**Kick-off: benchtop magnetic cell separator**

Hospital cell-therapy laboratories and public blood services want an instrument that separates magnetically labelled cells inside a closed, sterile tubing set. They buy by tender and score ten years of upkeep beside the price. It is a premium product, but tooling has to pay back on 150 instruments a year.

The disposable set is fixed:
- Tubing is 4.1 mm outside, 3 mm bore, with eleven points where a line must open or shut.
- The column body is 24 mm across and 50 mm long, with 8 mm necks and a 20 by 40 mm iron matrix. There is also a 34 mm pre-column.
- Three bags hang, each up to 2 kg and 250 mm long. A 1 litre waste bag needs a place of its own.

What we need:
- At least 0.35 T across the matrix, and under 0.05 T within 10 s of release. The column can be pulled with 300 N.
- Flow of 5 to 100 mL/min, both ways, by squeezing the tube. Allow 1 N m at the pump's rotor. It must stop when fingers can reach it.
- If power fails, every line shuts and captured cells stay held. A finger push of 30 N at most must still free each line, so the set can be taken out.
- Bag height adjustable over at least 250 mm. Each hanger withstands a 50 N pull.
- Bench space 750 by 650 mm; no more than 1,000 mm high when put away; 40 kg at most, for two people to lift.
- Mains 100 to 240 V through an IEC 60320 C14 inlet, 200 W at most. DE-9 port for the barcode reader. IEC 61010-1 applies.
- On-screen guidance, used in gloves.
- Daily disinfectant wiping. Half a litre of spilled saline must not reach live parts.
- Electronics, power supply and pump replaceable on site with hand tools, housing in place.

**Design reasoning**

**What a power cut decides**

The power-cut clause settles more of this design than any load. With the mains gone, eleven lines must shut and the cells must stay caught. So I want springs on the lines and a field that needs no current.

The loads are 300 N between magnet and column, 1 N m at the pump, 2 kg on each hook with a 50 N pull, and a spill from above.

For the layout I consider one upright cabinet with everything on its face. A standing operator would then read a screen at bench height from far above, and the waste bag would have no level place to lie. I choose a wedge base with a deck at 17°, and a tower 250 mm across and 795 mm high at its rear. The tower carries the column, the pre-column, five valves and the bags. The deck carries six valves, the pump, a 10.1 inch touchscreen and a bin of about 1.7 litres for the waste bag. The slope also drains spills forward.

**A field that stays on by itself**

An electromagnet at 0.35 T over a 41 mm gap needs 0.35 × 0.041 / µ0, about 11,400 ampere-turns. At 3 A/mm² and a mean turn of 0.35 m that is 12 kg of copper and roughly 210 W. It breaks the power limit alone, and it drops the cells in a power cut.

So I use two N45 blocks, 70 × 45 × 22 mm, facing each other in a mild steel yoke. The gap comes from the column's slot: 32 mm, plus two cover walls of 3.2 mm, leaves 1.3 mm a side in 41 mm. Without leakage the field would be 1.35 × 44 / 85 = 0.70 T. With leakage I estimate 0.47 T on the axis, and this must be measured.

The column is tied to its tubing, so the magnet moves. A stroke of 65 mm takes the nearest pole edge 46 mm behind the column's axis. The carriage has four plain bushes on two 12 mm rods. The screw lies 54 mm below the pull and the bush centres are 32 mm apart. At a bush friction of 0.1, 300 N therefore becomes 300 × (1 + 0.2 × 54/32), about 400 N at the screw. A Tr12x3 screw at 37 % efficiency needs 400 × 3 / (2π × 0.37), about 0.52 N m. A NEMA 23 stepper of 0.9 N m drives it directly, and I rate the slide at 360 N to allow for torque lost at speed. Two angular-contact bearings take the thrust.

The screw's lead angle is 5.2°, so it locks from a thread friction of about 0.09. There is no brake, so the grease must not be too slippery.

**Eleven lines that shut themselves**

A motor-driven pinch valve stops wherever the power leaves it. I use a spring to shut and a solenoid to open. The tube's two walls make 1.1 mm, and I pinch them to 0.8 mm. The spring gives about 1.05 N/mm × 16 mm = 17 N shut, and 20 N after the 3 mm lift.

The part that pinches runs through the valve head and ends as a button in its face. A finger opens the valve with 20 N plus 2 to 3 N of seal drag. Open, the gap is 3.8 mm, so the 4.1 mm tube stays flattened by 0.3 mm. I accept that for a shorter magnetic gap. The coil should pull 30 N warm; that is an estimate to test. The hold current is set by duty and not regulated, and nothing senses whether a valve has moved. A stuck valve will go unnoticed until the driver detects the armature's landing or each valve has a switch.

At 1,650 a year the valve parts suit bar turning: aluminium heads, acetal pressure blocks, free-cutting steel for the magnetic parts.

**The pump**

One turn moves 7.07 mm² × 2π × 28.95 mm, about 1.3 mL. The memo's flow is therefore 4 to 78 rpm, and the drive reaches 120 rpm. Two rollers need more than 180° of track; mine shuts the tube over 224°, so one roller always seals. Three rollers would need less track, but add an arm and leave less room to lay the tube.

Each arm's 15 N spring acts 22 mm from the pivot and the roller 13 mm, which gives 25 N on the tube. A NEMA 17 stepper of 0.4 N m with a 5:1 gearbox gives 2 N m before losses; I rate it at 1.2 N m. The rollers press the tube against a stainless track in a milled acetal body. A clear lid works a switch in the motor driver's enable line.

**High bags, low cupboard**

A fixed mast tall enough for the bags would not go away under 1,000 mm. A clamp sliding on a short post gives only 184 mm of adjustment. So each post also lifts by 125 mm into a second bayonet seat, and drops by 122 mm for storage.

The clamp's sprung lever locks by cocking on the post. Its bore bites with two edges 3.2 mm apart in height, and its pivot lies 13.2 mm from the post's axis. A 50 N pull and the 8 N spring press each edge with (58 × 13.2 + 8 × 24) / 3.2, about 300 N, so it grips from a friction of 50 / (2 × 300) = 0.08. A brake shoe in each post's foot, pressed with 89 N, drags about 2 × 0.2 × 89 = 36 N. An unlatched post therefore stays up with its bag.

**Skins and bones for 150 a year**

The loads go through metal: a 3 mm steel floor, two 2 mm steel ribs, a 3 mm folded aluminium tower frame, and a brace between frame and ribs. These are laser cut, and folded where needed.

The base's skin could be folded steel, but at 1.5 mm it would weigh about 5 kg against 3 kg for an ABS skin with a steel plate under its deck, and its rounded corners would need welding and grinding. An injection mould of that size does not pay back here. I vacuum form it in flame-retardant ABS and bond a 1.5 mm steel plate under the deck to carry valves, pump and screen. Forming thins the two upper rear corners, perhaps to 1 mm; they carry no load, but need backing if they fail IEC 61010-1's impact test.

The tower's skins are rolled 2 mm aluminium. The magnet's cover has a slot 49 mm deep with little clearance behind its walls, where a formed sheet would thin unevenly. It gets the one injection mould. The column holders and the hood over the air slots are printed in nylon powder.

**Wiring, building, repairing**

An enclosed 24 V, 200 W medical supply feeds one driver board. The harness of the tower's valves and liquid sensor runs down the frame's left flange, clear of the magnet, and makes a drip loop before the board. No cable flexes in use. Sealant closes the tower's foot and seams, a cord seals the rim of its top plate, O-rings seal the three posts, and gaskets close pump, screen and magnet cover.

Assembly starts with floor, frame, brace and ribs. The deck comes down complete with its valves, screen and bin. Pump, tower front and top follow; the magnet slide enters from the rear and the trays from below. The rear cover, with its air hood glued on, closes it.

Board and supply come out through the floor on trays. That means laying the instrument on its back, which I trade for a top without service covers. Moved over the bench's edge instead, 35 kg could fall on whoever works below, so the service manual must rule that way out: two people lay the instrument on its back in a padded cradle that keeps the round tower from rolling and leaves the air hood and the base's thin upper corners free. The cradle is still to be designed and belongs to the service kit, one more thing for the technician to bring. With the board tray out, a hand reaches the pump's index sensor; four screws, reached through holes in the floor, then free the pump. Tower valves 2 and 5 are harder: the middle hanger has to come out first.

**Against the memo**

- Disposable set: met, with 4.2 mm bores for the 4.1 mm tubing, 54 mm between jaws for the 50 mm column and a 34 mm saddle.
- Bench space: met, 660 × 570 mm of 750 × 650.
- Height put away: met, 900 mm of 1,000 with the hooks lifted out.
- Bag height: met, 184 + 125 = 309 mm against 250. In the lowest position the hook's seat is 273 mm above the tower's top, so a 250 mm bag hangs clear.
- Mass: met, 35 kg of 40.
- Hangers: 2 kg and 50 N met by calculation, the hook bending at 50 × 39 / 21 = 93 MPa against a yield of about 200; the clamp's grip on a wet post is to be tested.
- Field, on and off: to be tested; estimated at 0.42 T against 0.35, and 0.02 T against 0.05. Travel time: met, 65 mm at 10 mm/s is 6.5 s of 10.
- Column pull: met by calculation, 360 N against 300 N; each jaw of the holder takes half on 5 × 15 mm, 2 MPa.
- Flow and pump torque: met by calculation, up to about 155 mL/min against 100, either way, and 1.2 N m against 1.
- Pump stops when opened: not shown. The lid switch must let go before a finger fits under the lid, which is to be measured, and a second switch must cover a stuck reed.
- Power cut: springs move every line shut, but that 17 N, less the seal's drag, closes the tube tightly is to be tested. Captured cells stay held: met, since even if the screw slipped, the magnet's pull on the column would draw it forward onto its stops. Finger force met, 23 N of 30.
- Waste bag: met by volume, 1.7 litres against 1.
- Power: met, 2.8 A × 24 V = 67 W steady and 158 W for 60 ms. At the inlet that stays under 200 W from 79 % efficiency; such supplies reach about 88 %.
- C14 inlet, DE-9 port and touchscreen: met; the on-screen guidance is still to be written. Use in gloves: to be tested.
- Spill, disinfectant and IEC 61010-1: to be tested. Weak spots for spills include the tower's top, onto which a leaking bag can drip. The three posts pass their bushes there with 0.1 mm of play, so an O-ring in each bush closes on the post, and thread sealant beds the bush's flange. The air slots just below, in the rear cover, would take in what runs off the top, so they lie under a hood that is shut above and at both ends and reaches 9.5 mm below them. The warm air leaves at the hood's foot, through about 1,400 mm² against the slots' 1,110. Whether the rings still seal on posts that the clamps' levers have marked belongs to the test.
- On-site replacement of board, supply, pump and the screen's computer (through the supply's opening): to be tested, with the instrument in its cradle.
- Price, tooling pay-back and ten-year upkeep: not costed, which must come before any mould is ordered.

design.py (build123d, millimetres) builds the pieces and their assembly, and ends with product, the parts list, where each made piece names the folder of its shop programs. Its other words: bodies: what moves as one, the first standing still; joins: how the copies of a body hold; joints: a tree, each at 0 in the pose drawn; after: joints that move first; holds_by: the pair that keeps a setting, or hand, or load; loose: taken away before the rest moves; stops: copies that meet at the end of a range; couples: gears, screws, belts and cables; springs: their two ends; cables: drawn only; order: each copy with the way it comes from, and how far; show: about six seconds of the product at work; carries: the load of its use; yearly: how many are made in a year; spec: the ratings, loads, sizes and flows of such a product; turn: leaves its place by turning; drives: what moves each axis; tools: tool points with their payload; unit: two parts of one bought reducer or screw. Part 1 of 5:

FILE: design.py
"""Benchtop clinical magnetic cell separator: wedge base, tower, eleven pinch valves, roller pump, sliding magnet and three bag hangers."""

import math
from collections import namedtuple
from functools import cache

from build123d import *


sin = lambda degrees: math.sin(math.radians(degrees))
cos = lambda degrees: math.cos(math.radians(degrees))
tan = lambda degrees: math.tan(math.radians(degrees))
BOTH = (-1, 1)
UP, DOWN = (Align.CENTER, Align.CENTER, Align.MIN), (Align.CENTER, Align.CENTER, Align.MAX)
X, Y, Z = Vector(1, 0, 0), Vector(0, 1, 0), Vector(0, 0, 1)

# Metric threads, ISO 273 clearance holes and the seats of pressed-in fasteners
PITCH = {3: 0.5, 4: 0.7, 5: 0.8, 6: 1, 8: 1.25}
CLEAR = {3: 3.4, 4: 4.5, 5: 5.5, 6: 6.6, 8: 9}
CLINCH = {3: (4.2, 6.3, 1.5), 4: (5.4, 7.9, 2), 5: (6.4, 8.7, 2), 6: (8.7, 11, 4), 8: (10.5, 12.7, 5.5)}  # shank, body, height
SUNK, STANDOFF_D, STANDOFF_L, INSERT_WALL, INSERT_L = 2.24, 4.2, 10, 1, 8
LEAD_IN, PRESS, TIGHT = 0.5, 0.04, 0.02  # a dowel's hole is reamed TIGHT under its size

# Base shell
RIM_Z, DECK_Z, SLOPE = 22, 198, 17
BASE_FRONT, BASE_REAR, BASE_HALF, BASE_TAPER, BOW_R, CORNER_R, EDGE_R = -361, 122, 311, 4, 1100, 45, 5
WALL, INNER_R, DRAFT = 3.3, 2.25, 1
TOWER_GAP, NOTCH_HALF, NOTCH_Y = 1, 116.5, 100
SIDE_PLUGS, PLUG_HOLE, PLUG_D, PLUG_H = ((-115, 89), (-85, 98)), 8, 14, 2.5
BLOCK_W, BLOCK_L, BLOCK_H, BLOCK_SIDE_Y, BLOCK_FRONT_X = 30, 24, 16, (-220, 50), 130
WALL_SCATTER, BARB_PITCH = 2.5, 1.2  # a formed wall may be so much thicker: the floor's slots and the plugs' three barbs take it
DECK = Plane((0, 0, DECK_Z), X, (0, -sin(SLOPE), cos(SLOPE)))
NORMAL, UPHILL = DECK.z_dir, DECK.y_dir

# Floor plate, ribs and feet
FLOOR_Z, FLOOR_T, FLOOR_GAP, DRIVER_WAY = 35, 3, 3.5, 10  # a driver reaches the pump's screws through the floor
FLOOR_TOP = FLOOR_Z + FLOOR_T
FEET = [(k * x, y) for x, y in ((183, -319), (261, 93)) for k in BOTH]
FOOT_D, FOOT_H, FOOT_NECK, FOOT_STEM, REAR_FOOT_Y, REAR_FOOT_STEM = 38, 11, 16, 48, 189, 33
BRACKET_W, BRACKET_Y, BRACKET_T, BRACKET_POST_Y, BRACKET_TOP, BRACKET_R = 40, (166, 208), 12, 193.6, 76, 5
BRACKET_SCREWS = [(k * 13, 174) for k in BOTH]
SHEET_T, SHEET_R = 2, 2
RIB_X, RIB_S, RIB_LIP, RIB_SCREW_X, RIB_SCREW_Y = (-292, 86), (-300, 20), 20, 12, (-260, -130, 0)
VENT_L, VENT_W, VENT_PITCH, VENT_COUNT, TOWER_VENT = 50, 4, 12, 9, (-110, 80)

# The brace ties the tower's frame to both ribs: 30 N at the top valves move the tower's top 0.7 mm
BRACE_Z, BRACE_DEPTH, BRACE_SCREW_X, BRACE_SCREW_Y, BRACE_SCREW_Z = (125, 175), 34, 64, -18, (136, 160)

# Driver board and supply come out through the floor on trays, and leave a hand's way to the deck's valves, the pump and the screen
Bay = namedtuple("Bay", "at w l")
BOARD_BAY, SUPPLY_BAY, SUPPLY_VENT = Bay((-180, -165), 178, 128), Bay((189, -88), 160, 260), (240, -110)
TRAY_Z, TRAY_SIDE, TRAY_END, TRAY_SCREW_IN = FLOOR_Z - FLOOR_T, 4, 18, 15

# Deck plate, bag compartment and screen, in the deck's plane
PLATE_T, PLATE_R = 1.5, 6
PLATE_OUTLINE = [(-295, -310), (-84, -310), (-84, -364), (84, -364), (84, -310), (285, -310), (285, 55), (60, 55), (60, -14), (-250, -14), (-250, 30), (-295, 30)]
DECK_WALL, BOND_T = 2.8, 0.5  # over the plate the formed wall is skimmed to size from inside; where it is thinner, the bond makes it up
SKIM_HALF, SKIM_S, SKIM_BOW_R, SKIM_R = 297, (-368, 62), 1000, 34
DECK_T = DECK_WALL + BOND_T + PLATE_T  # a jig holds this size while the bond cures, and sets the shell's blocks from the plate
HATCH_AT, HATCH_W, HATCH_L, HATCH_R, HATCH_CUT, HATCH_GAP, BAG_LID_T = (0, -245), 131, 210, 3, 48, 1, 5
BIN_LEDGE, BIN_SEAL_W = 7, 4  # the lid lies on the bin's own flange, which is sealed to the shell
BIN_WALL, BIN_FLANGE, BIN_R, BIN_BOTTOM_R, BIN_MOUTH_R, BIN_DRAFT, BIN_BOTTOM_Z = 2.2, (164, 232), 15, 10, 3, 3, 46
BIN_STUDS = [(k * 76, 68 * row) for k in BOTH for row in (-1.5, -0.5, 0.5, 1.5)]
BEZEL_AT, BEZEL_W, BEZEL_L, BEZEL_H, BEZEL_R, BEZEL_EDGE, BEZEL_LIP = (191.5, -119), 165, 270, 4, 3, 1, 1
GLASS_W, GLASS_L, GLASS_S, GLASS_R = 136.5, 218, 13, 1.6
PANEL_W, PANEL_L, PANEL_T, PANEL_R, PANEL_GAP, PANEL_RELIEF = 143, 228.6, 7, 0.5, 0.5, 6  # the slim 10.1 inch module
BED_T, BED_FITTED = 1, 0.7
PANEL_Z = BEZEL_H - BEZEL_LIP - BED_FITTED
SPIGOT_W, SPIGOT_L, SPIGOT_H, SPIGOT_R, SPIGOT_GAP = 157, 263, 4.7, 4, 0.3
LAMP_AT, LAMP_HOLE, LAMP_D, LAMP_L = (-38, -112), 2, 4, 6
BEZEL_SCREWS = [(i * 75.25, j * 110) for i in BOTH for j in (-1, 0, 1)]
CARRIER_W, CARRIER_L, CARRIER_WINDOW, CARRIER_WINDOW_S = 167, 276, (50, 24), 85
COMPUTER_W, COMPUTER_L, COMPUTER_H, PCB_T = 72, 100, 14, 1.6  # Pico-ITX
COMPUTER_SCREWS = [(i * 32, j * 46) for i in BOTH for j in BOTH]

# Tower, measured from its middle plane and its face
TOWER_X, TOWER_Y, TOWER_R, TOWER_TOP = -110, 68, 125, 795
SKIN_T, SKIN_R, SKIN_FLAT, SKIN_BOTTOM = 2, 3, 3, 188
SEAM_ANGLE, SEAM_GAP = 23, 0.4  # in degrees
SEAM_LAP = 4.5  # a strip backs each seam so many degrees either way
AIR_ANGLES, AIR_Z, AIR_SLOT = range(55, 126, 5), (764, 782), (13, 3)  # warm air leaves at the top of the rear cover
AIR_REBATE, AIR_REBATE_Y, CORD_D, CORD_GROOVE, CORD_Z = 6, 162, 2, (2.5, 1.6), 792
AIR_HOOD_ANGLES, AIR_HOOD_Z, AIR_HOOD_OUT, AIR_HOOD_END, AIR_HOOD_ROOF, AIR_HOOD_BEVEL = (48, 132), (748, 794), 10, 3, 4, 3  # keeps spills out of the air slots; its ends are in degrees
TOWER_BORE = TOWER_R - SKIN_T
COVER_SCREW_ANGLE, COVER_SCREW_Z = 34, (56, 415, 786)
TOP_T, TOP_POCKET, TOP_RIM, TOP_POCKET_W, TOP_BOSS, TOP_POCKET_R = 18, 12, 10, 108, 38, 9
FRAME_T, FRAME_R, FRAME_HALF, FRAME_REAR, FRAME_TAB_W = 3, 3, 81, 146, 120
FRAME_TOP, WEB_BACK, FRAME_IN = TOWER_TOP - TOP_T, SKIN_T + FRAME_T, FRAME_HALF - FRAME_T
FRAME_FOOT_Y, FRAME_FOOT_REACH, FRAME_HEAD_Y, FRAME_HEAD_REACH = (18, 94), 30, (24, 140), 25
FRAME_BOLTS = [(k * 97, y) for k in BOTH for y in (30, 56, 82)]
TOP_SCREWS = [(k * 65, y) for k in BOTH for y in (60, 120)]
COVER_BLOCK_Y, COVER_BLOCK_W, COVER_BLOCK_T, COVER_BLOCK_SCREW_Y = (98, 146), 25, 15, (105, 117)
WAY_AT, WAY_D, GROMMET_LIP = (-42, 88), 40, 3  # the harness passes the frame here
SENSOR_Z, SENSOR_W, SENSOR_H, SENSOR_L, SENSOR_SLOT = 766, 24, 19, 14, 3.6
SENSOR_SCREW_X, SENSOR_WAY = 8, (7, 12)  # the lead's plug passes the slot
CLIP_Z, CLIP_H, CLIP_TIP_H, CLIP_D, CLIP_L, CLIP_FLARE = 551, 30, 24, 42, 35, 32
CLIP_WALL, CLIP_MOUTH, PRECOLUMN_D = 2, 24, 34  # the pre-column passes the mouth with 14 N an arm
SADDLE_W, SADDLE_T, SADDLE_WAY = 14, 6.5, 7.5  # seated on the saddle it keeps each arm 2.3 out, with 6 N
CLIP_BACK_W, CLIP_BACK_T, CLIP_EAR_D, CLIP_SCREW_Z = 24, 4, 16, (7, 22)

# Magnet cover and column holder
MAGNET_Z = 326
HOOD_ROOT, HOOD_FRONT, HOOD_L, HOOD_ROOT_R, HOOD_FRONT_R, HOOD_EDGE, HOOD_SLOT, HOOD_SLOT_R, HOOD_FLOOR = (148, 120), (136, 100), 53, 10, 5, 3, 32, 1, 4
HOOD_WALL, HOOD_INNER_R, HOOD_GASKET = 3.2, 1.5, (143, 115, 7.5)
GASKET_W, GASKET_T, GROOVE_W, FOAM_GROOVE = 2, 2, 2.6, 1.4
WINDOW_X, WINDOW_H, WINDOW_R = (18, 66.5), 82, 2
HOLDER_W, HOLDER_L, HOLDER_T, HOLDER_SCREW_Z, HOLDER_SEAT = 21, 110, 8, 50, (8, 3)
JAW_W, JAW_L, JAW_OUT, JAW_ROOT, JAW_TIP, JAW_NOSE = 29, 43, 42, 27, 35, 7
COLUMN_Y, COLUMN_NECK, COLUMN_SNAP = -29, 8, 7  # takes a column with a 20 x 40 matrix
FINGER_T, FINGER_SLIT = 3, 1.5  # each jaw holds the column's neck between two springy fingers

# Magnet and its slide, measured from the screw's axis and the tower's face
SCREW_Z, STROKE, LEAD = 272, 65, 3
POLE_GAP, MAGNET_T, MAGNET_W, MAGNET_H = 41, 22, 45, 70  # 0.47 T on the column's axis, 0.42 T or more on the matrix's middle plane; 0.02 T when drawn back
YOKE_OUT, YOKE_TIP, YOKE_BACK, YOKE_R, YOKE_SHOULDER, CAGE_PLAY = 64, -48, (8, 30), 9, 2, 0.2
YOKE_IN, YOKE_H, MAGNET_Y = POLE_GAP / 2 + MAGNET_T, MAGNET_H + CAGE_PLAY, YOKE_TIP + MAGNET_W / 2
CAGE_W, CAGE_SCREWS = 40, [((YOKE_IN + YOKE_OUT) / 2, k * 13) for k in BOTH]
ROD_D, ROD_X, BUSH_D, BUSH_L, RUN = 12, 46, 14, 10, 0.06
CARRIAGE_Y, CARRIAGE_WEB, CARRIAGE_LUG, CARRIAGE_BELOW, CARRIAGE_R = (14, 56), 12, 24, 16, 6.5
CARRIAGE_TOP = MAGNET_Z - YOKE_H / 2 - SCREW_Z
YOKE_SCREWS, YOKE_DOWELS = [(k * 24, 20.5) for k in BOTH], [(k * ROD_X, 20.5) for k in BOTH]
FRONT_BLOCK_T, FRONT_BLOCK_W, FRONT_BLOCK_Z, FRONT_BLOCK_NOTCH = 8, 124, (-28, 13), 36
FRONT_BLOCK_SCREWS = [(k * 30, -19) for k in BOTH]
BUFFER_D, BUFFER_T, BUFFER_SUNK = 20, 2, 1
REAR_PLATE_Y, REAR_PLATE_T, REAR_PLATE_H, REAR_PLATE_SCREW_Z = 122, 12, 62, 18
MOTOR_Y = REAR_PLATE_Y + REAR_PLATE_T
MOTOR_W, MOTOR_L, MOTOR_FLANGE, MOTOR_PITCH, MOTOR_PILOT, MOTOR_SHAFT = 56.4, 51, 5, 47.14, 38.1, 6.35  # NEMA 23
SCREW_D, SCREW_TIP, NUT_D, NUT_FLANGE_D, NUT_FLANGE_T, NUT_PCD = 12, 8.5, 18, 32, 5, 25  # Tr12x3
BEARING_ID, BEARING_OD, BEARING_W, BEARING_RING, BEARING_LIP = 8, 22, 7, 12.5, 16  # 608 and 708
BEARING_SEAT = BEARING_OD - 0.01  # M7
CIRCLIP_GROOVE, CIRCLIP_W, CIRCLIP_T, CIRCLIP_ID, CIRCLIP_LUG, CIRCLIP_EYE = 23, 1.1, 1, 18, 4.2, 2  # DIN 472 22x1
SPACER_D, SPACER_L = 12, 1.5  # sets the lock nut beyond the circlip's lugs
THRUST_Y, THRUST_LIP, THRUST_D, THRUST_FLANGE_D, THRUST_FLANGE_T, THRUST_PCD, THRUST_SPIGOT = 94, 2, 34, 54, 6, 46, 2
COUPLING_D, COUPLING_L, COUPLING_ROOM, STUB_D, STUB_L, LOCK_L, LOCK_PITCH = 19, 18, 24, 6, 8.5, 6, 1
COUPLING_SCREW_X, COUPLING_SCREW_Z, KEY_WAY = 6.5, (COUPLING_L / 4, 3 * COUPLING_L / 4), 3  # each clamping screw has a way for its key
FLAG_T, FLAG_Y, FLAG_X, FLAG_SCREW_X = 2, (29, 41), (34, 71), (39, 53)
SWITCH_LEAD, SWITCH_Z, SWITCH_EARS = 2.5, -CARRIAGE_BELOW - FLAG_T / 2, 19  # the flag cuts the beam SWITCH_LEAD before the buffer
SWITCH_Y = (FLAG_Y[0] + SWITCH_LEAD, FLAG_Y[1] + STROKE - SWITCH_LEAD)
SWITCH_W, SWITCH_BASE, SWITCH_FORK, SWITCH_SLOT = 7, (26, 5), (13.4, 14), (5, 9)

# Pinch valves, measured along their axis from the panel's face: place, and the way the slit opens
TOWER_VALVES = {1: (-40, 718, 26), 2: (0, 680, 0), 3: (40, 718, 154), 4: (-40, 508, 34), 5: (0, 483, 180)}
DECK_VALVES = {6: (-246, -105, -25), 7: (-145, -81, 86), 8: (-113, -114, 176), 9: (-251, -172, 176), 10: (-184, -177, 176), 11: (-117, -182, -4)}
HEAD_D, HEAD_H, HEAD_EDGE, COLLAR_D, COLLAR_H, COLLAR_EDGE = 22, 26, 1, 29, 4, 1
TUBE_D, TUBE_Z, SLIT_W = 4.2, 11, 2.5  # for tubing of 4.1 outside and 3 bore
PLUNGER_D, PLUNGER_PLAY = 16, 0.1  # the pressure block ends as a button in the head's face: a finger opens the valve with 23 N, power or none
ANVIL_PIN, ANVIL_SUNK = (2.5, 20), 0.3  # the tube is pinched against this pin, which crosses the block's throat
HEAD_THREAD, HEAD_PITCH, HEAD_THREAD_END, HEAD_PLAY, COLLAR_SEAT = 24, 0.75, -2, 0.15, (27.8, 1.15)
HEAD_STEP, HEAD_FLAT = (27, 1.4), 12.2  # the flat lies on a step behind the seal
PANEL, HEAD_FLANGE_T, HEAD_SPIGOT, LIFT, PINCH = 5, 1, 6, 3, 0.8
SHIM_ID, SHIM_OD, RESIDUAL_GAP = 25, 35, 0.15  # DIN 988; the armature lands on this brass shim, which is bonded to the pot's pole under pressure, with a film of 0.02 at most
POT_D, POT_SKIRT, POT_BORE, POT_END, POT_FLOOR = 38, 35.2, 32, -44, 4
POT_SCREW_Z, POT_SCREW_HOLE = -9, 3.2  # two screws clock the pot on the head, so the coil's header always lies beside the middle guide tube
COLLAR_FLATS, COLLAR_FLAT_Z = 27, 1.8  # for a spanner
COIL_L, COIL_PLUG_X, COIL_PLUG, POT_WAY = 21, -12.9, (3.8, 7.5, 8), (5.2, 9.6, 1.6)  # the bobbin ends under the poles, and its JST EH header stands through the pot's floor
ARMATURE_D, ARMATURE_T, STEM_D, STEM_L, BALL_SEAT = 34.7, 3.5, 6, 8, (4, 1.2)
CORE_D, CORE_SPIGOT, CORE_BORE, ADJUSTER_L, BALL_D = 20, 12, 6.8, 8, 6  # the spring is set on the bench, and the adjuster is sealed
RIDGE_W, JAW_BACK, ANVIL_PLAY, ANVIL_END_PLAY, WIPER_Z, WIPER_GROOVE = 2, -3.3, 0.2, 0.4, 1, (10, 3)
CROSS_PIN, CROSS_PIN_Z = (2.5, 14), -7
POT_TOP = -PANEL - HEAD_FLANGE_T
HEAD_BACK, ANVIL_Z = POT_TOP - HEAD_SPIGOT, TUBE_Z + TUBE_D / 2
POLE_Z = HEAD_BACK - ARMATURE_T - LIFT - RESIDUAL_GAP
BALL_Z = HEAD_BACK - ARMATURE_T - math.sqrt(BALL_D**2 - BALL_SEAT[0] ** 2) / 2

# Coil springs: wire, outside, active coils, fitted length, free length
Spring = namedtuple("Spring", "wire outer coils fitted free")
VALVE_SPRING = Spring(0.7, 6.3, 13, 16.4, 32.4)  # 17 N shut, 20 N open
ARM_SPRING = Spring(0.8, 5.6, 10, 15, 19.6)  # 15 N, which is 25 N at the roller
CLAMP_SPRING = Spring(0.9, 10.2, 5, 15.4, 21)  # 8 N locked, 11 N squeezed
BRAKE_SPRING = Spring(1.4, 9, 4, 12, 16)  # 89 N

# Roller pump, measured from the rotor's axis and the deck
PUMP_AT, PUMP_X, PUMP_W, PUMP_H, PUMP_R, TRACK_D, TRACK_FLOOR = (-13, -76), (-54, 36), 76, 30, 4, 62, 9
HOSE_Z, HOSE_Y, HOSE_SLIT, HOSE_SEAT, THROAT_X, THROAT_W, THROAT_R = 20, 20, 3, (9, 3), -43, 11, 3.5
PUMP_SCREWS = [(x, k * 29) for x in (-46, 27) for k in BOTH]
PUMP_GASKET, PUMP_GROOVE, HOUSING_GROOVE, PUMP_HOLE = (84, 70, 3), 1.6, (51.5, 2.1, 1.15), 58
LID_T, LID_GAP, LID_OPEN, CATCH_D, CATCH_T = 6, 0.3, 100, 8, 2
CATCHES = [(-46, k * 31) for k in BOTH]
HINGE_X, HINGE_Y, HINGE_W, HINGE_SCREW_X, HINGE_FOOT, HINGE_KNUCKLE, HINGE_BEVEL, HINGE_NOTCH, HINGE_PLAY, HINGE_PIN = 33, 30, 10, 25, 3, (-3.4, 4), 1.8, 4, 0.2, (2.5, 20)
HINGE_Z = PUMP_H + LID_GAP + LID_T / 2
HINGE_TOP = HINGE_NOTCH * sin(LID_OPEN) + LID_T / 2 * cos(LID_OPEN)  # the open lid leans on the knuckle
REED_X, REED_D, REED_L, REED_TOP, REED_SCREW_Z, REED_MAGNET, REED_WAY = -43.5, 5, 36, 27, 21, (5, 4), 10
TRACK_WALL, TRACK_LEDGE, TRACK_END = 2, 12.5, -18
TRACK_ARC, TRACK_RAMP_R, THROAT_BLEND = 112, 20, 8  # the track shuts the tube over so many degrees either way, and then curves off into its seat's wall
TRACK_SCREW_AT, TRACK_SCREW_L, TRACK_NOTCH_D = (21, 19), 12, 4  # the screw's tip stands in a notch of the steel track
DRAIN_D = 2.5  # the well drains onto the deck from its lowest point
ROTOR_ANGLE, ROTOR_Z, HUB_W, HUB_L, HUB_R, EAR_R, EAR_ROOT, CHEEK, FORK_PLAY = 60, (11, 29), 18, 42, 2, 4, 2.2, 3, 0.1
ROLLER_D, ROLLER_GAP, ROLLER_PIN, ROLLER_BUSH, PIVOT, PIVOT_PIN, ARM_SWING = 12, 0.5, 4, (5.5, 10), (14, -13), 3, 6  # the shut tube, 1.1 thick, lifts the arm off its stop
ROLLER_X = TRACK_D / 2 - ROLLER_GAP - ROLLER_D / 2
ARM_BACK, ARM_WEB_X, ARM_WEB_Y, SPRING_Y, SPRING_POCKET = 12, 17.3, -7, 9, 6
ARM_OUTLINE = [(HUB_W / 2, -19), (HUB_W / 2, -21), (15, -21), (28.5, -3), (28.5, 3), (ARM_WEB_X, 14), (ARM_BACK, 14), (ARM_BACK, 2)]
GUIDE_PIN, GUIDE_PIN_IN, GUIDE_PIN_Z = (2.5, 14), 6, 4.2
SHAFT_D, SHAFT_TOP, DRIVE_PIN, DRIVE_PIN_Z, DRIVE_SLOT = 10, 24, (2.5, 14), 13.5, (16, 2.6, 4)
HOUSING_D, HOUSING_L, HOUSING_SPIGOT, HOUSING_PCD, SEAL_D, SEAL_W, PUMP_BEARING_Z = 56, 48, 24, 44, 18, 5, 2
GEARBOX_PCD, GEARBOX_D, GEARBOX_L, GEARBOX_FLANGE, GEARBOX_SHAFT, GEAR_RATIO, STEPPER_W, STEPPER_L = 48, 36, 30, 4, 8, 5, 42, 40  # NEMA 17
CAM_D, CAM_BASE, CAM_T, CAM_R, CAM_PLAY, SHAFT_FLAT = 19, 12, 8, 2.2, 0.06, 3.2  # a steel half-round on a flat of the shaft, its edges in line with the rollers
PUMP_LOCK_Z = PUMP_BEARING_Z - 2 * BEARING_W
CAM_Z, PUMP_COUPLING_Z = PUMP_LOCK_Z - SPACER_L - CAM_T, PUMP_LOCK_Z - CAM_T - LOCK_L
PUMP_COUPLING = Pos(Z=PUMP_COUPLING_Z) * Rot(Z=-45) * Rot(X=180)
INDEX_Z, INDEX_ANGLE, INDEX_D, INDEX_PITCH, INDEX_L, INDEX_GAP = CAM_Z + CAM_T / 2, 210, 5, 0.5, 30, 0.5  # the cam stands 0.5 off for half a turn and 4 off for the other half

# Bag hangers, measured from the post's axis
POSTS, POST_D, POST_WALL, POST_TOP, CAP_D, CAP_H, PLUG_L = ((-95, 84), (0, 60), (95, 84)), 16, 1.5, 1019, 17.5, 3, 14
CLAMP_Z, CLAMP_W, CLAMP_Y, CLAMP_H, CLAMP_R, CLAMP_PLAY, CLAMP_TRAVEL, CLAMP_SWING = 797, 23, (-36.5, 16.5), 22, 4, 0.2, 184, 90
LEVER_Z, LEVER_T, LEVER_COCK, LUG_W, LUG_Y, LEVER_PIN, LEVER_PIN_Y, CLAMP_SEAT = 31, 7, 4.3, 8, 10, (2.5, 20), 13.2, (10.6, 4)
LEVER_LAND, LEVER_RELIEF, LEVER_SLOT = 2, 17, (9, 7)  # so short a land locks on the post from a friction of 0.08, and the loaded hook leans clear of the slot
STOP_D, STOP_WALL = 8, 0.8  # a sleeve in the spring stops the squeezed lever square to the post
HOOK_D, HOOK_Y, HOOK_FOOT, HOOK_STEM, HOOK_R, HOOK_FALL, HOOK_TIP, HOOK_BENDS = 6, -24, 3, 279, 9, 25, 15, (135, 90)

# Each post's cross pin rests in a bayonet seat of the guide tube: lift it, turn it, slide it, turn it back. A sprung shoe in its collar drags 35 N
# at a friction of 0.2, so a sliding clamp (12 N) does not lift it, and out of its seat it stays where it is with its bag (23 N)
POST_LIFT, POST_DROP = 125, 122  # the overall height goes up to 1400 and, stowed with the hooks lifted out, down to 900
POST_PIN, POST_PIN_OUT, POST_TWIST, SEAT_DEPTH, SEAT_WAY, SEAT_WALL = (4, 22), 12.8, 60, 8, 5, 2.5
SHOE_D, SHOE_L, SHOE_PLAY = 10, 5, 0.1
GATE_W, GATE_RIB, GATE_R, GATE_END = 16.5, 6, 1.6, 22
GUIDE_D, GUIDE_BORE, GUIDE_THREAD, GUIDE_IN, GUIDE_RUN_OUT, TOMMY_D = 26, 21, 25, 12, 2, 6
FINE_PITCH, CAP_THREAD, CAP_RELIEF = 1, 14, (12.6, 1.5)
LINER_NECK, LINER_FLANGE, LINER_SLEEVE, SLIDER_L, SLIDER_PLAY = 20, 3.5, 12, 40, 0.2
POST_SEAL_GROOVE = (18.7, 2)  # squeezes the post's O-ring by a tenth
GUIDE_TOP = FRAME_TOP + GUIDE_IN
POST_PIN_Z = GUIDE_TOP - GATE_END - POST_PIN[0] / 2 - SEAT_DEPTH - POST_LIFT
POST_BOTTOM = POST_PIN_Z - PLUG_L / 2
GUIDE_BOTTOM = POST_BOTTOM - SLIDER_L - POST_DROP

# Supply, rear panel and driver board
SUPPLY_AT, SUPPLY_SIZE, SUPPLY_TERMINALS = (162, -110), (98, 199, 38), (76, 12, 20)
TERMINALS, TERMINAL_PITCH, TERMINAL_Z, MAINS_D = ("spare", "+V", "-V", "link", "earth", "N", "L"), 9.5, 14, 2.8
WIRE_CLAMP, WIRE_CLAMP_Y, WIRE_CLAMP_SCREW_X, MAINS_LOOP = (28, 10, 19), 18, 8, 70
terminal_x = lambda name: SUPPLY_AT[0] + TERMINAL_PITCH * (TERMINALS.index(name) - 3)
WIRE_CLAMPS = [(x, WIRE_CLAMP_Y) for x in ((terminal_x("+V") + terminal_x("-V")) / 2, terminal_x("N"))]
WIRE_CLAMP_SCREWS = [(x + k * WIRE_CLAMP_SCREW_X, y) for x, y in WIRE_CLAMPS for k in BOTH]
SUPPLY_SCREWS = [(i * 25, j * 75) for i in BOTH for j in BOTH]
PORT_AT, PORT_W, PORT_TOP, PORT_LIP, PORT_Z, PORT_WINDOW, PORT_R = (158, 110), 120, 112, 24, 80, (108, 52), 6
PORT_SCREWS = [(k * 45, -15) for k in BOTH]
INLET_X, INLET_CUT, INLET_SCREW_Z, INLET_L = 20, (48, 28), 20, 33  # IEC 60320 C14
INLET_TABS = (-14, -4.5, 14)  # N, L and earth
SERIAL_X, SERIAL_CUT, SERIAL_SCREW_X = -34, (18.5, 10.5), 12.5  # DE-9
EARTH_AT, DECK_EARTH_AT = (286, 20), (250, 40)
BOARD_AT, BOARD_W, BOARD_L, BOARD_R, BOARD_HOLE = BOARD_BAY.at, 170, 120, 3, 3.2
BOARD_Z = TRAY_Z + STANDOFF_L
BOARD_SCREWS = [(x, k * 55) for x in (-80, 0, 80) for k in BOTH]
XH_PITCH, XH_H, VH_PITCH, VH_H, VH_ROW, VH_HOLE = 2.5, 9.8, 3.96, 16.5, 0.55, 1.7
SOCKETS = {  # x, y, turn, ways: no two are alike, so no plug fits another's socket
    "tower valves": (-45, 53, 180, 10), "deck valves": (-45, -53, 0, 12), "tower sensors": (20, 53, 180, 9), "pump sensors": (78, -12, 90, 5),
    "magnet motor": (55, 53, 180, 4), "pump motor": (78, 9, 90, 6), "computer": (78, -34, 90, 7), "supply": (77, 36, 90, 0)}
SOCKET_PIECES = {0: "Supply socket", **{ways: f"{word}-way socket" for ways, word in ((4, "Four"), (5, "Five"), (6, "Six"), (7, "Seven"), (9, "Nine"), (10, "Ten"), (12, "Twelve"))}}
DECK_PLUG_ORDER = (9, 6, 10, 7, 8, 11)
LANE_X, LANE_Y, LANE_PITCH, CLEAT_Z, WIRE_D = -71, 19, 6, (190, 410), 1.4

Holes = namedtuple("Holes", "at way d depth kind through sink pitch", defaults=("drill", False, 0, 0))


def at_z(points, z):
    return [(x, y, z) for x, y in points]


def at_y(points, y):
    return [(x, y, z) for x, z in points]


def ring(diameter, count, start=0):
    return [(diameter / 2 * cos(start + k * 360 / count), diameter / 2 * sin(start + k * 360 / count)) for k in range(count)]


def square(pitch):
    return [(i * pitch / 2, j * pitch / 2) for i in BOTH for j in BOTH]


def shifted(points, by):
    return [(x + by[0], y + by[1]) for x, y in points]


def facing(at, way):
    """A place whose z points the given way."""
    return Plane(at, z_dir=way).location


def pilot(holes):
    """Diameter and depth that are drilled before tapping or reaming."""
    pitch = holes.pitch or PITCH.get(holes.d, 0)
    under, beyond = {"tap": (pitch, 2 * pitch), "ream": (0.2, 0.8)}.get(holes.kind, (0, 0))
    return round((holes.d - under) * 10 + 0.01) / 10 if under else holes.d, holes.depth + beyond * (not holes.through)


def bore(*patterns):
    """Drills, reams, taps and countersinks the open part."""
    for holes in patterns:
        with Locations(*[facing(p, -Vector(holes.way)) for p in holes.at]):
            Cylinder(holes.d / 2, holes.depth, align=DOWN, mode=Mode.SUBTRACT)
            if pilot(holes)[1] > holes.depth:
                Cylinder(pilot(holes)[0] / 2, pilot(holes)[1], align=DOWN, mode=Mode.SUBTRACT)
            if holes.sink:
                Cone(holes.d / 2, holes.sink / 2, (holes.sink - holes.d) / 2, align=DOWN, mode=Mode.SUBTRACT)


def half_section(*points):
    """Half the section of a turned piece, from (diameter, z) or (diameter, z, chamfer)."""
    corners = []
    for before, (d, z, *edge), after in zip(points[-1:] + points[:-1], points, points[1:] + points[:1]):
        here = Vector(d / 2, z)
        corners += [here + (Vector(p[0] / 2, p[1]) - here).normalized() * edge[0] for p in (before, after)] if edge else [here]
    with BuildSketch(Plane.XZ) as section:
        Polygon(*[(c.X, c.Y) for c in corners], align=None)
    return section.sketch


def lip(origin, out, on, t, r, reach):
    """Section of a square bend and its flange: the sheet runs the way "on", and folds the way "out"."""
    with BuildSketch(Plane(origin, out, out.cross(on))) as section:
        with Locations((t + r, 0)):
            Circle(r + t)
            Circle(r, mode=Mode.SUBTRACT)
            Rectangle(r + t, r + t, align=(Align.MAX, Align.MIN), mode=Mode.INTERSECT)
        with Locations((t + r, r)):
            Rectangle(reach - t - r, t, align=Align.MIN)
    return section.sketch


def circles(points, d):
    """Cuts round holes in the open sketch."""
    with Locations(*points):
        Circle(d / 2, mode=Mode.SUBTRACT)


def band(w, l, r, width):
    """Plan of a gasket, or of its groove, from its middle line."""
    with BuildSketch() as plan:
        RectangleRounded(w + width, l + width, r + width / 2)
        RectangleRounded(w - width, l - width, r - width / 2, mode=Mode.SUBTRACT)
    return plan.sketch


def key_ways(coupling, heights, outside, room=COUPLING_ROOM):
    """Holes in line with a coupling's clamping screws."""
    at = [(coupling * Pos(COUPLING_SCREW_X, -outside / 2, z)).position for z in heights]
    return Holes(at, Plane(coupling).y_dir, KEY_WAY, (outside - room) / 2 + COUPLING_SCREW_X / 2 + 1, through=True)


def valve_holes(valves, keyed):
    """Cuts the valves' holes in the open sketch; a flat in each clocks its valve."""
    with BuildSketch() as hole:
        Circle((HEAD_STEP[0] if keyed else HEAD_THREAD) / 2 + HEAD_PLAY)
        if keyed:
            with Locations((-HEAD_FLAT - HEAD_PLAY, 0)):
                Rectangle(HEAD_THREAD, HEAD_THREAD, align=(Align.MAX, Align.CENTER), mode=Mode.SUBTRACT)
    with Locations(*[Pos(x, y) * Rot(Z=turn) for x, y, turn in valves.values()]):
        add(hole.sketch, mode=Mode.SUBTRACT)


# ---------------------------------------------------------------- base


def base_plan(inset=0):
    with BuildSketch() as plan:
        Polygon(*[(k * (BASE_HALF - y * tan(BASE_TAPER)), y) for k, y in ((1, BASE_FRONT), (1, BASE_REAR), (-1, BASE_REAR), (-1, BASE_FRONT))], align=None)
        with Locations((0, BASE_FRONT + BOW_R)):
            Circle(BOW_R, mode=Mode.INTERSECT)
        fillet([v for v in plan.vertices() if abs(v.X) > BOW_R / 10], CORNER_R)
        if inset:
            offset(amount=-inset)
    return plan.sketch


def tower_plan(inset=0):
    with BuildSketch() as plan:
        with Locations((0, TOWER_Y)):
            Circle(TOWER_R - inset)
        with Locations((0, inset)):
            Rectangle(2 * TOWER_R, TOWER_R, align=(Align.CENTER, Align.MAX), mode=Mode.SUBTRACT)
        fillet(plan.vertices().group_by(Axis.Y)[0], max(SKIN_R + SKIN_T - inset, SKIN_R))
    return plan.sketch


@cache
def wedge(inset=0):
    """The base's outer body, or the room inside it."""
    with BuildPart() as body:
        extrude(Pos(Z=RIM_Z) * base_plan(inset), amount=DECK_Z + BASE_REAR * tan(SLOPE), dir=Z, taper=DRAFT)
        split(bisect_by=DECK.offset(-inset), keep=Keep.BOTTOM)
        fillet(body.faces().filter_by(DECK)[0].edges(), INNER_R if inset else EDGE_R)
    return body.part


def on_side(k, y, z, inset=0):
    """A point of the left or right wall, and the level way out of it."""
    return Vector(k * (BASE_HALF - y * tan(BASE_TAPER) - (inset + (z - RIM_Z) * tan(DRAFT)) / cos(BASE_TAPER)), y, z), Vector(k * cos(BASE_TAPER), sin(BASE_TAPER), 0)


def on_front(x, z, inset=0):
    out = Vector(x / BOW_R, -math.sqrt(1 - (x / BOW_R) ** 2), 0)
    return Vector(0, BASE_FRONT + BOW_R, z) + out * (BOW_R - inset - (z - RIM_Z) * tan(DRAFT)), out


SIDE_OUT = on_side(1, 0, 0)[1] * cos(DRAFT) + Z * sin(DRAFT)
SIDE_HOLES = Holes([on_side(1, y, z)[0] for y, z in SIDE_PLUGS], -SIDE_OUT, PLUG_HOLE, WALL + 1, through=True)
BLOCK_WALLS = [on_side(k, y, FLOOR_TOP, WALL) for k in BOTH for y in BLOCK_SIDE_Y] + [on_front(k * BLOCK_FRONT_X, FLOOR_TOP, WALL + 0.1) for k in BOTH]
BLOCKS = [Plane(at, out.cross(Z), Z).location for at, out in BLOCK_WALLS]
SHELL_SCREWS = [tuple(at - out * BLOCK_L / 2)[:2] for at, out in BLOCK_WALLS]
SHELL_SLOTS = [Pos(*at) * Rot(Z=math.degrees(math.atan2(-out.Y, -out.X))) * Pos(X=WALL_SCATTER / 2 - LEAD_IN / 2) for at, (_, out) in zip(SHELL_SCREWS, BLOCK_WALLS)]
BLOCK_HOLE = Holes([(0, -BLOCK_L / 2, 0)], Z, 4 + INSERT_WALL, INSERT_L + 3)


def deck_openings(keyed):
    """Cuts what the shell and the plate under it both pass, in the open sketch."""
    valve_holes(DECK_VALVES, keyed)
    circles([PUMP_AT], PUMP_HOLE)
    circles(shifted(PUMP_SCREWS, PUMP_AT), CLEAR[4])
    circles(shifted([(REED_X, 0)], PUMP_AT), REED_WAY)
    with Locations(BEZEL_AT):
        RectangleRounded(SPIGOT_W + 2 * SPIGOT_GAP, SPIGOT_L + 2 * SPIGOT_GAP, SPIGOT_R, mode=Mode.SUBTRACT)


def deck_cuts():
    with BuildSketch() as kept:
        Rectangle(2 * BOW_R, 2 * BOW_R)
        deck_openings(False)
        with Locations(HATCH_AT):
            RectangleRounded(HATCH_W, HATCH_L, HATCH_R, mode=Mode.SUBTRACT)
    return Sketch([Face(w) for w in kept.sketch.face().inner_wires()])


def tower_cut():
    with BuildSketch() as cut:
        add(Pos(X=TOWER_X) * tower_plan(-TOWER_GAP))
        with Locations((TOWER_X, NOTCH_Y)):
            Rectangle(2 * NOTCH_HALF, TOWER_R, align=(Align.CENTER, Align.MIN))
    return cut.sketch


def deck_seat():
    """The skimmed seat of the deck plate."""
    front, rear = SKIM_S
    with BuildSketch() as seat:
        with Locations((0, rear)):
            Rectangle(2 * SKIM_HALF, SKIM_BOW_R, align=(Align.CENTER, Align.MAX))
        with Locations((0, front + SKIM_BOW_R)):
            Circle(SKIM_BOW_R, mode=Mode.INTERSECT)
        fillet([v for v in seat.vertices() if abs(v.X) > SKIM_R], SKIM_R)
    return seat.sketch


@cache
def make_base_shell():
    with BuildPart() as shell:
        add(wedge())
        add(wedge(WALL), mode=Mode.SUBTRACT)
        extrude(DECK.offset(-DECK_WALL) * deck_seat(), amount=WALL, dir=-NORMAL, mode=Mode.SUBTRACT)
        extrude(DECK * deck_cuts(), amount=2 * WALL, dir=NORMAL, both=True, mode=Mode.SUBTRACT)
        extrude(tower_cut(), amount=2 * DECK_Z, dir=Z, mode=Mode.SUBTRACT)
        with BuildSketch(Plane.XZ.offset(-BASE_REAR)):
            with Locations((PORT_AT[0], PORT_Z)):
                RectangleRounded(*PORT_WINDOW, PORT_R)
        extrude(amount=3 * WALL, mode=Mode.SUBTRACT)
        bore(SIDE_HOLES._replace(at=[p + SIDE_OUT * LEAD_IN for p in SIDE_HOLES.at]))
    return shell.part


@cache
def make_shell_block():
    with BuildPart() as block:
        with BuildSketch(Plane.YZ):
            Polygon((-BLOCK_L, 0), (0, 0), (-BLOCK_H * tan(DRAFT), BLOCK_H), (-BLOCK_L, BLOCK_H), align=None)
        extrude(amount=BLOCK_W / 2, both=True)
        bore(BLOCK_HOLE)
    return block.part


RIB_SCREWS = [(x + RIB_SCREW_X, y) for x in RIB_X for y in RIB_SCREW_Y]
FLOOR_SCREWS = RIB_SCREWS + shifted(PORT_SCREWS, PORT_AT)
tray_screws = lambda bay: shifted([(i * (bay.w / 2 - TRAY_SCREW_IN), j * (bay.l + TRAY_END) / 2) for i in BOTH for j in BOTH], bay.at)
TRAY_SCREWS = tray_screws(BOARD_BAY) + tray_screws(SUPPLY_BAY)
DRIVER_WAYS = [tuple(Plane.XY.offset(FLOOR_Z + FLOOR_T / 2).intersect(Axis(DECK.from_local_coords(at), NORMAL)))[:2] for at in shifted(PUMP_SCREWS, PUMP_AT)]


def vents(at):
    """Cuts a row of slots in the open sketch."""
    with Locations(at), GridLocations(0, VENT_PITCH, 1, VENT_COUNT):
        SlotOverall(VENT_L, VENT_W, mode=Mode.SUBTRACT)


@cache
def make_floor_plate():
    with BuildPart() as plate:
        with BuildSketch():
            add(base_plan(WALL + FLOOR_GAP))
            with Locations((TOWER_X, TOWER_Y)):
                Circle(TOWER_BORE - TOWER_GAP)
            for bay in (BOARD_BAY, SUPPLY_BAY):
                with Locations(bay.at):
                    RectangleRounded(bay.w, bay.l, PLATE_R, mode=Mode.SUBTRACT)
            circles(FEET, CLINCH[8][0])
            with Locations(*SHELL_SLOTS):
                SlotCenterToCenter(WALL_SCATTER + LEAD_IN, CLEAR[4], mode=Mode.SUBTRACT)
            circles(FLOOR_SCREWS, CLEAR[4])
            circles(DRIVER_WAYS, DRIVER_WAY)
            circles(TRAY_SCREWS, CLINCH[4][0])
            circles(shifted(FRAME_BOLTS, (TOWER_X, 0)), CLINCH[6][0])
            circles(shifted(BRACKET_SCREWS, (TOWER_X, 0)), CLINCH[5][0])
            circles([EARTH_AT], 4)
            vents(TOWER_VENT)
        extrude(amount=FLOOR_T)
    return plate.part


def tray_plan(bay):
    with BuildSketch() as plan:
        with Locations(bay.at):
            RectangleRounded(bay.w + 2 * TRAY_SIDE, bay.l + 2 * TRAY_END, PLATE_R)
        circles(tray_screws(bay), CLEAR[4])
    return plan.sketch


@cache
def make_board_tray():
    with BuildPart() as tray:
        with BuildSketch():
            add(tray_plan(BOARD_BAY))
            circles(shifted(BOARD_SCREWS, BOARD_AT), STANDOFF_D)
            vents(BOARD_AT)
        extrude(amount=FLOOR_T)
    return tray.part


@cache
def make_supply_tray():
    with BuildPart() as tray:
        with BuildSketch():
            add(tray_plan(SUPPLY_BAY))
            circles(shifted(SUPPLY_SCREWS, SUPPLY_AT), CLEAR[4])
            circles(WIRE_CLAMP_SCREWS, CLEAR[3])
            vents(SUPPLY_VENT)
        extrude(amount=FLOOR_T)
    return tray.part


@cache
def make_deck_rib():
    bend = SHEET_T + SHEET_R
    front, rear = (DECK.from_local_coords((0, s, -DECK_T - bend)) - Z * FLOOR_TOP for s in RIB_S)
    with BuildPart() as rib:
        with BuildSketch(Plane.YZ):
            Polygon((front.Y, bend), (rear.Y, bend), (rear.Y, rear.Z), (front.Y, front.Z), align=None)
        extrude(amount=SHEET_T)
        extrude(lip((0, front.Y, bend), X, -Z, SHEET_T, SHEET_R, RIB_LIP), amount=rear.Y - front.Y, dir=Y)
        extrude(lip(front, X, NORMAL, SHEET_T, SHEET_R, RIB_LIP), amount=RIB_S[1] - RIB_S[0], dir=UPHILL)
        bore(Holes([(RIB_SCREW_X, y, 0) for y in RIB_SCREW_Y], Z, CLINCH[4][0], SHEET_T))
        bore(Holes([(0, BRACE_SCREW_Y, z - FLOOR_TOP) for z in BRACE_SCREW_Z], X, CLEAR[5], SHEET_T))
    return rib.part


BRACE_X = (RIB_X[0] + SHEET_T, RIB_X[1])
BRACE_SCREWS = [(k * BRACE_SCREW_X, z) for k in BOTH for z in BRACE_SCREW_Z]
brace_end = lambda k, out: [(BRACE_X[k > 0] + k * out, BRACE_SCREW_Y, z) for z in BRACE_SCREW_Z]


@cache
def make_tower_brace():
    bend, (low, high) = SHEET_T + SHEET_R, BRACE_Z
    left, right, front, rear = BRACE_X[0] + bend, BRACE_X[1] - bend, SKIN_T - BRACE_DEPTH, SKIN_T - bend
    with BuildPart() as brace:
        with Locations((left, front, high)):
            Box(right - left, rear - front, SHEET_T, align=(Align.MIN, Align.MIN, Align.MAX))
        extrude(lip((left + SHEET_T, rear, high), -Z, Y, SHEET_T, SHEET_R, high - low), amount=right - left - 2 * SHEET_T, dir=X)
        for k, x in zip(BOTH, (left, right)):
            extrude(lip((x, front, high), -Z, X * k, SHEET_T, SHEET_R, high - low), amount=rear - front - SHEET_T, dir=Y)
            bore(Holes(brace_end(k, 0), X * -k, CLINCH[5][0], SHEET_T))
        bore(Holes(at_y(shifted(BRACE_SCREWS, (TOWER_X, 0)), SKIN_T), -Y, CLEAR[5], SHEET_T))
    return brace.part


@cache
def make_port_bracket():
    bend, middle = SHEET_T + SHEET_R, PORT_Z - FLOOR_TOP
    with BuildPart() as bracket:
        with BuildSketch(Plane.XZ):
            with Locations((0, bend)):
                Rectangle(PORT_W, PORT_TOP - FLOOR_TOP - bend, align=(Align.CENTER, Align.MIN))
            with Locations((INLET_X, middle)):
                RectangleRounded(*INLET_CUT, SHEET_R, mode=Mode.SUBTRACT)
            with Locations((SERIAL_X, middle)):
                RectangleRounded(*SERIAL_CUT, SHEET_R, mode=Mode.SUBTRACT)
            circles([(INLET_X, middle + k * INLET_SCREW_Z) for k in BOTH] + [(SERIAL_X + k * SERIAL_SCREW_X, middle) for k in BOTH], BOARD_HOLE)
        extrude(amount=SHEET_T)
        extrude(lip((-PORT_W / 2, 0, bend), -Y, -Z, SHEET_T, SHEET_R, PORT_LIP), amount=PORT_W, dir=X)
        bore(Holes(at_z(PORT_SCREWS, 0), Z, CLINCH[4][0], SHEET_T))
    return bracket.part


BRACKET_HOLES = [Holes(at_z(BRACKET_SCREWS, -BRACKET_T), Z, CLEAR[5], BRACKET_T, through=True), Holes([(0, REAR_FOOT_Y, -BRACKET_T)], Z, 8, BRACKET_T, "tap", True)]


@cache
def make_foot_bracket():
    with BuildPart() as bracket:
        with BuildSketch(Plane.XY.offset(-BRACKET_T)):
            with Locations((0, BRACKET_Y[0])):
                RectangleRounded(BRACKET_W, BRACKET_Y[1] - BRACKET_Y[0], BRACKET_R, align=(Align.CENTER, Align.MIN))
        extrude(amount=BRACKET_T + BRACKET_TOP - FLOOR_Z)
        with Locations((0, BRACKET_POST_Y, 0)):
            Box(BRACKET_W, BRACKET_W, BRACKET_TOP, align=(Align.CENTER, Align.MAX, Align.MIN), mode=Mode.SUBTRACT)
        bore(*BRACKET_HOLES)
    return bracket.part


def hatch_corner():
    """The corner of the hatch where the tubes go in."""
    x, y = -HATCH_W / 2, -HATCH_L / 2
    with BuildSketch() as corner:
        Polygon((x, y), (x + HATCH_CUT, y), (x, y + HATCH_CUT), align=None)
    return corner.sketch


def plate_plan():
    with BuildSketch() as plan:
        Polygon(*PLATE_OUTLINE, align=None)
        fillet(plan.vertices(), PLATE_R)
        deck_openings(True)
        with Locations(HATCH_AT):
            RectangleRounded(HATCH_W + 2 * BIN_SEAL_W, HATCH_L + 2 * BIN_SEAL_W, HATCH_R + BIN_SEAL_W, mode=Mode.SUBTRACT)
    return plan.sketch


@cache
def make_deck_plate():
    with BuildPart() as plate:
        with BuildSketch():
            add(plate_plan())
            circles(shifted(BIN_STUDS, HATCH_AT), 3)
            circles([DECK_EARTH_AT], 4)
        extrude(amount=PLATE_T)
    return plate.part


@cache
def make_deck_bond():
    with BuildPart() as bond:
        extrude(plate_plan(), amount=BOND_T, dir=Z)
    return bond.part


@cache
def bin_body(grown=0):
    """The room in the bin, or its outside; the bottom lies level under the sloping deck."""
    depth = (DECK.from_local_coords((*HATCH_AT, -DECK_T)).Z - BIN_BOTTOM_Z + grown) / cos(SLOPE)
    bottom = Plane((0, 0, -depth), X, (0, sin(SLOPE), cos(SLOPE)))
    with BuildPart() as body:
        with BuildSketch():
            RectangleRounded(HATCH_W + 2 * (grown - BIN_LEDGE), HATCH_L + 2 * (grown - BIN_LEDGE), BIN_R + grown)
        extrude(amount=-HATCH_W, taper=BIN_DRAFT)
        split(bisect_by=bottom, keep=Keep.TOP)
        fillet(body.faces().filter_by(bottom)[0].edges(), BIN_BOTTOM_R - 2 + grown)
    return body.part


BIN_HOLES = Holes(at_z(BIN_STUDS, 0), -Z, CLEAR[3], BIN_WALL, through=True)


@cache
def make_bag_bin():
    with BuildPart() as tray:
        Box(*BIN_FLANGE, BIN_WALL, align=DOWN)
        add(bin_body(BIN_WALL))
        add(bin_body(), mode=Mode.SUBTRACT)
        fillet(tray.faces().sort_by(Axis.Z)[-1].inner_wires()[0].edges(), BIN_MOUTH_R)
        bore(BIN_HOLES)
    return tray.part

@cache
def make_bin_seal():
    with BuildPart() as seal:
        extrude(band(HATCH_W + BIN_SEAL_W, HATCH_L + BIN_SEAL_W, HATCH_R + BIN_SEAL_W / 2, BIN_SEAL_W), amount=DECK_T - DECK_WALL, dir=Z)
    return seal.part


@cache
def make_bag_lid():
    with BuildPart() as lid:
        with BuildSketch() as plan:
            Rectangle(HATCH_W - 2 * HATCH_GAP, HATCH_L - 2 * HATCH_GAP)
            add(hatch_corner(), mode=Mode.SUBTRACT)
            fillet(plan.vertices(), HATCH_R - HATCH_GAP)
        extrude(amount=BAG_LID_T)
    return lid.part


BEZEL_HOLES = [Holes(at_z(BEZEL_SCREWS, -SPIGOT_H), Z, 3, 5, "tap"), Holes([(*LAMP_AT, -SPIGOT_H)], Z, LAMP_D, LAMP_L, "flat"), Holes([(*LAMP_AT, -SPIGOT_H)], Z, LAMP_HOLE, SPIGOT_H + BEZEL_H, through=True)]
spigot_band = lambda width: band(SPIGOT_W + GROOVE_W, SPIGOT_L + GROOVE_W, SPIGOT_R + GROOVE_W / 2, width)


@cache
def make_bezel():
    with BuildPart() as bezel:
        with BuildSketch():
            RectangleRounded(BEZEL_W, BEZEL_L, BEZEL_R)
        extrude(amount=BEZEL_H)
        chamfer(bezel.edges().group_by(Axis.Z)[-1], BEZEL_EDGE)
        with BuildSketch():
            RectangleRounded(SPIGOT_W, SPIGOT_L, SPIGOT_R)
        extrude(amount=-SPIGOT_H)
        extrude(spigot_band(GROOVE_W), amount=FOAM_GROOVE, dir=Z, mode=Mode.SUBTRACT)
        with BuildSketch(Plane.XY.offset(BEZEL_H - BEZEL_LIP)), Locations((0, GLASS_S)):
            Rectangle(PANEL_W + 2 * PANEL_GAP, PANEL_L + 2 * PANEL_GAP)
            with GridLocations(PANEL_W - PANEL_RELIEF / 2, PANEL_L - PANEL_RELIEF / 2, 2, 2):
                Circle(PANEL_RELIEF / 2)
        extrude(amount=-BEZEL_H - SPIGOT_H, mode=Mode.SUBTRACT)
        with BuildSketch(), Locations((0, GLASS_S)):
            RectangleRounded(GLASS_W, GLASS_L, GLASS_R)
        extrude(amount=BEZEL_H, mode=Mode.SUBTRACT)
        bore(*BEZEL_HOLES)
    return bezel.part


@cache
def make_bezel_gasket():
    with BuildPart() as gasket:
        extrude(spigot_band(GASKET_W), amount=GASKET_T, dir=Z)
    return gasket.part


@cache
def make_screen_gasket():
    with BuildPart() as gasket:
        with BuildSketch():
            RectangleRounded(PANEL_W, PANEL_L, PANEL_R)
            RectangleRounded(GLASS_W + PANEL_GAP, GLASS_L + PANEL_GAP, GLASS_R, mode=Mode.SUBTRACT)
        extrude(amount=BED_T)
    return gasket.part


@cache
def make_screen_carrier():
    with BuildPart() as carrier:
        with BuildSketch():
            RectangleRounded(CARRIER_W, CARRIER_L, PLATE_R)
            with Locations((0, CARRIER_WINDOW_S)):
                RectangleRounded(*CARRIER_WINDOW, PLATE_R, mode=Mode.SUBTRACT)
            circles(BEZEL_SCREWS, CLEAR[3])
            circles(COMPUTER_SCREWS, STANDOFF_D)
            circles([LAMP_AT], REED_WAY)
        extrude(amount=-SHEET_T)
    return carrier.part


# ---------------------------------------------------------------- tower

radial = lambda k: Vector(k * cos(COVER_SCREW_ANGLE), sin(COVER_SCREW_ANGLE), 0)
on_tower = lambda angle, r: (r * cos(angle), TOWER_Y + r * sin(angle))
cover_screw = lambda k, z, r=TOWER_R: Vector(0, TOWER_Y, z) + radial(k) * r
HOLDER_SCREWS = [(0, MAGNET_Z + k * HOLDER_SCREW_Z) for k in BOTH]
CLIP_SCREWS = [(0, CLIP_Z + z) for z in CLIP_SCREW_Z]
SENSOR_SCREWS = [(k * SENSOR_SCREW_X, SENSOR_Z) for k in BOTH]


def face_openings(frame):
    """What passes the tower's face and the frame behind it."""
    with BuildSketch() as kept:
        Rectangle(2 * TOWER_R, TOWER_TOP, align=(Align.CENTER, Align.MIN))
        valve_holes(TOWER_VALVES, frame)
        with Locations(*[(k * sum(WINDOW_X) / 2, MAGNET_Z) for k in BOTH]):
            RectangleRounded(WINDOW_X[1] - WINDOW_X[0], WINDOW_H, WINDOW_R, mode=Mode.SUBTRACT)
        circles(HOLDER_SCREWS, CLINCH[4][0] if frame else CLEAR[4])
        circles(CLIP_SCREWS, CLINCH[3][0] if frame else CLEAR[3])
        circles(SENSOR_SCREWS, CLEAR[3])
        with Locations((0, SENSOR_Z)):
            RectangleRounded(*SENSOR_WAY, WINDOW_R, mode=Mode.SUBTRACT)
    return Plane.XZ * Sketch([Face(w) for w in kept.sketch.face().inner_wires()])


@cache
def make_tower_front():
    corner_r = SKIN_R + SKIN_T
    start = math.degrees(math.asin((corner_r - TOWER_Y) / math.hypot(TOWER_R - corner_r, SKIN_FLAT)) + math.atan2(SKIN_FLAT, TOWER_R - corner_r))  # where the rolled flank begins
    corner = Vector(on_tower(start, TOWER_R - corner_r)) + Vector(sin(start), -cos(start)) * SKIN_FLAT
    on_corner = lambda angle, r: corner + Vector(cos(angle), sin(angle)) * r
    with BuildPart() as skin:
        with BuildSketch(Plane.XY.offset(SKIN_BOTTOM)):
            with BuildLine():
                for inset in (0, SKIN_T):
                    Line((0, inset), on_corner(-90, corner_r - inset))
                    ThreePointArc(*[on_corner(a, corner_r - inset) for a in (-90, (start - 90) / 2, start)])
                    Line(on_corner(start, corner_r - inset), on_tower(start, TOWER_R - inset))
                    ThreePointArc(*[on_tower(a, TOWER_R - inset) for a in (start, 0, SEAM_ANGLE)])
                Line(on_tower(SEAM_ANGLE, TOWER_R), on_tower(SEAM_ANGLE, TOWER_BORE))
                Line((0, 0), (0, SKIN_T))
            make_face()
            mirror(about=Plane.YZ)
        extrude(amount=TOWER_TOP - SKIN_BOTTOM, dir=Z)
        extrude(face_openings(False), amount=SKIN_T, dir=Y, mode=Mode.SUBTRACT)
    return skin.part


def shell_arc(radius, start, end, t=SKIN_T):
    """Plan of a stretch of the tower's round wall, from its outer radius."""
    with BuildSketch() as plan:
        with BuildLine():
            for r in (radius, radius - t):
                ThreePointArc(*[on_tower(a, r) for a in (start, (start + end) / 2, end)])
            for a in (start, end):
                Line(on_tower(a, radius), on_tower(a, radius - t))
        make_face()
    return plan.sketch


COVER_HOLES = [Holes([cover_screw(k, z, TOWER_R + LEAD_IN) for z in COVER_SCREW_Z], -radial(k), CLEAR[5], 2 * SKIN_T, through=True) for k in BOTH]


@cache
def make_rear_cover():
    edge = SEAM_ANGLE + SEAM_GAP
    with BuildPart() as cover:
        extrude(Pos(Z=FLOOR_Z) * shell_arc(TOWER_R, edge, 180 - edge), amount=TOWER_TOP - FLOOR_Z, dir=Z)
        bore(*COVER_HOLES)
        with BuildSketch(*[Plane((*on_tower(a, TOWER_R), z), Z, (cos(a), sin(a), 0)) for a in AIR_ANGLES for z in AIR_Z]):
            SlotOverall(*AIR_SLOT)
        extrude(amount=-2 * SKIN_T, mode=Mode.SUBTRACT)
    return cover.part


@cache
def make_air_hood():
    """It is shut above the air slots and at both ends; the air leaves below."""
    (start, end), (low, high) = AIR_HOOD_ANGLES, AIR_HOOD_Z
    with BuildPart() as hood:
        extrude(Pos(Z=low) * shell_arc(TOWER_R + AIR_HOOD_OUT, start, end, AIR_HOOD_OUT), amount=high - low, dir=Z)
        extrude(Pos(Z=low) * shell_arc(TOWER_R + AIR_HOOD_OUT - SKIN_T, start + AIR_HOOD_END, end - AIR_HOOD_END, AIR_HOOD_OUT), amount=high - low - AIR_HOOD_ROOF, dir=Z, mode=Mode.SUBTRACT)
        chamfer(hood.edges().group_by(Axis.Z)[-1].sort_by(Axis.Y)[-1], AIR_HOOD_BEVEL)
    return hood.part


@cache
def make_seam_strip():
    with BuildPart() as strip:
        extrude(shell_arc(TOWER_BORE, -SEAM_LAP, SEAM_LAP), amount=FRAME_TOP - SKIN_BOTTOM, dir=Z)
    return strip.part


@cache
def make_tower_seal():
    """Sealant round the tower's foot and up both seams. The rear cover is waxed first, so that it comes off and goes back."""
    with BuildPart() as seal:
        extrude(Pos(Z=FLOOR_Z) * (tower_cut() - Pos(X=TOWER_X) * tower_plan()), amount=2 * DECK_Z, dir=Z)
        add(wedge(), mode=Mode.INTERSECT)
        add(wedge(WALL), mode=Mode.SUBTRACT)
        for start in (SEAM_ANGLE, 180 - SEAM_ANGLE - SEAM_GAP):
            extrude(Pos(TOWER_X, 0, SKIN_BOTTOM) * shell_arc(TOWER_R, start, start + SEAM_GAP), amount=TOWER_TOP - SKIN_BOTTOM, dir=Z)
    return seal.part


FRAME_SINKS = Holes(at_y(shifted(FRONT_BLOCK_SCREWS, (0, SCREW_Z)), SKIN_T), Y, CLEAR[4], FRAME_T, through=True, sink=4 * SUNK)
PLATE_SCREWS = [(REAR_PLATE_Y + REAR_PLATE_T / 2, SCREW_Z + k * REAR_PLATE_SCREW_Z) for k in BOTH]
BLOCK_SCREWS = [(y, z) for z in COVER_SCREW_Z[:2] for y in COVER_BLOCK_SCREW_Y]
SWITCH_SCREWS = [(y, SCREW_Z + SWITCH_Z + k * SWITCH_EARS / 2) for y in SWITCH_Y for k in BOTH]
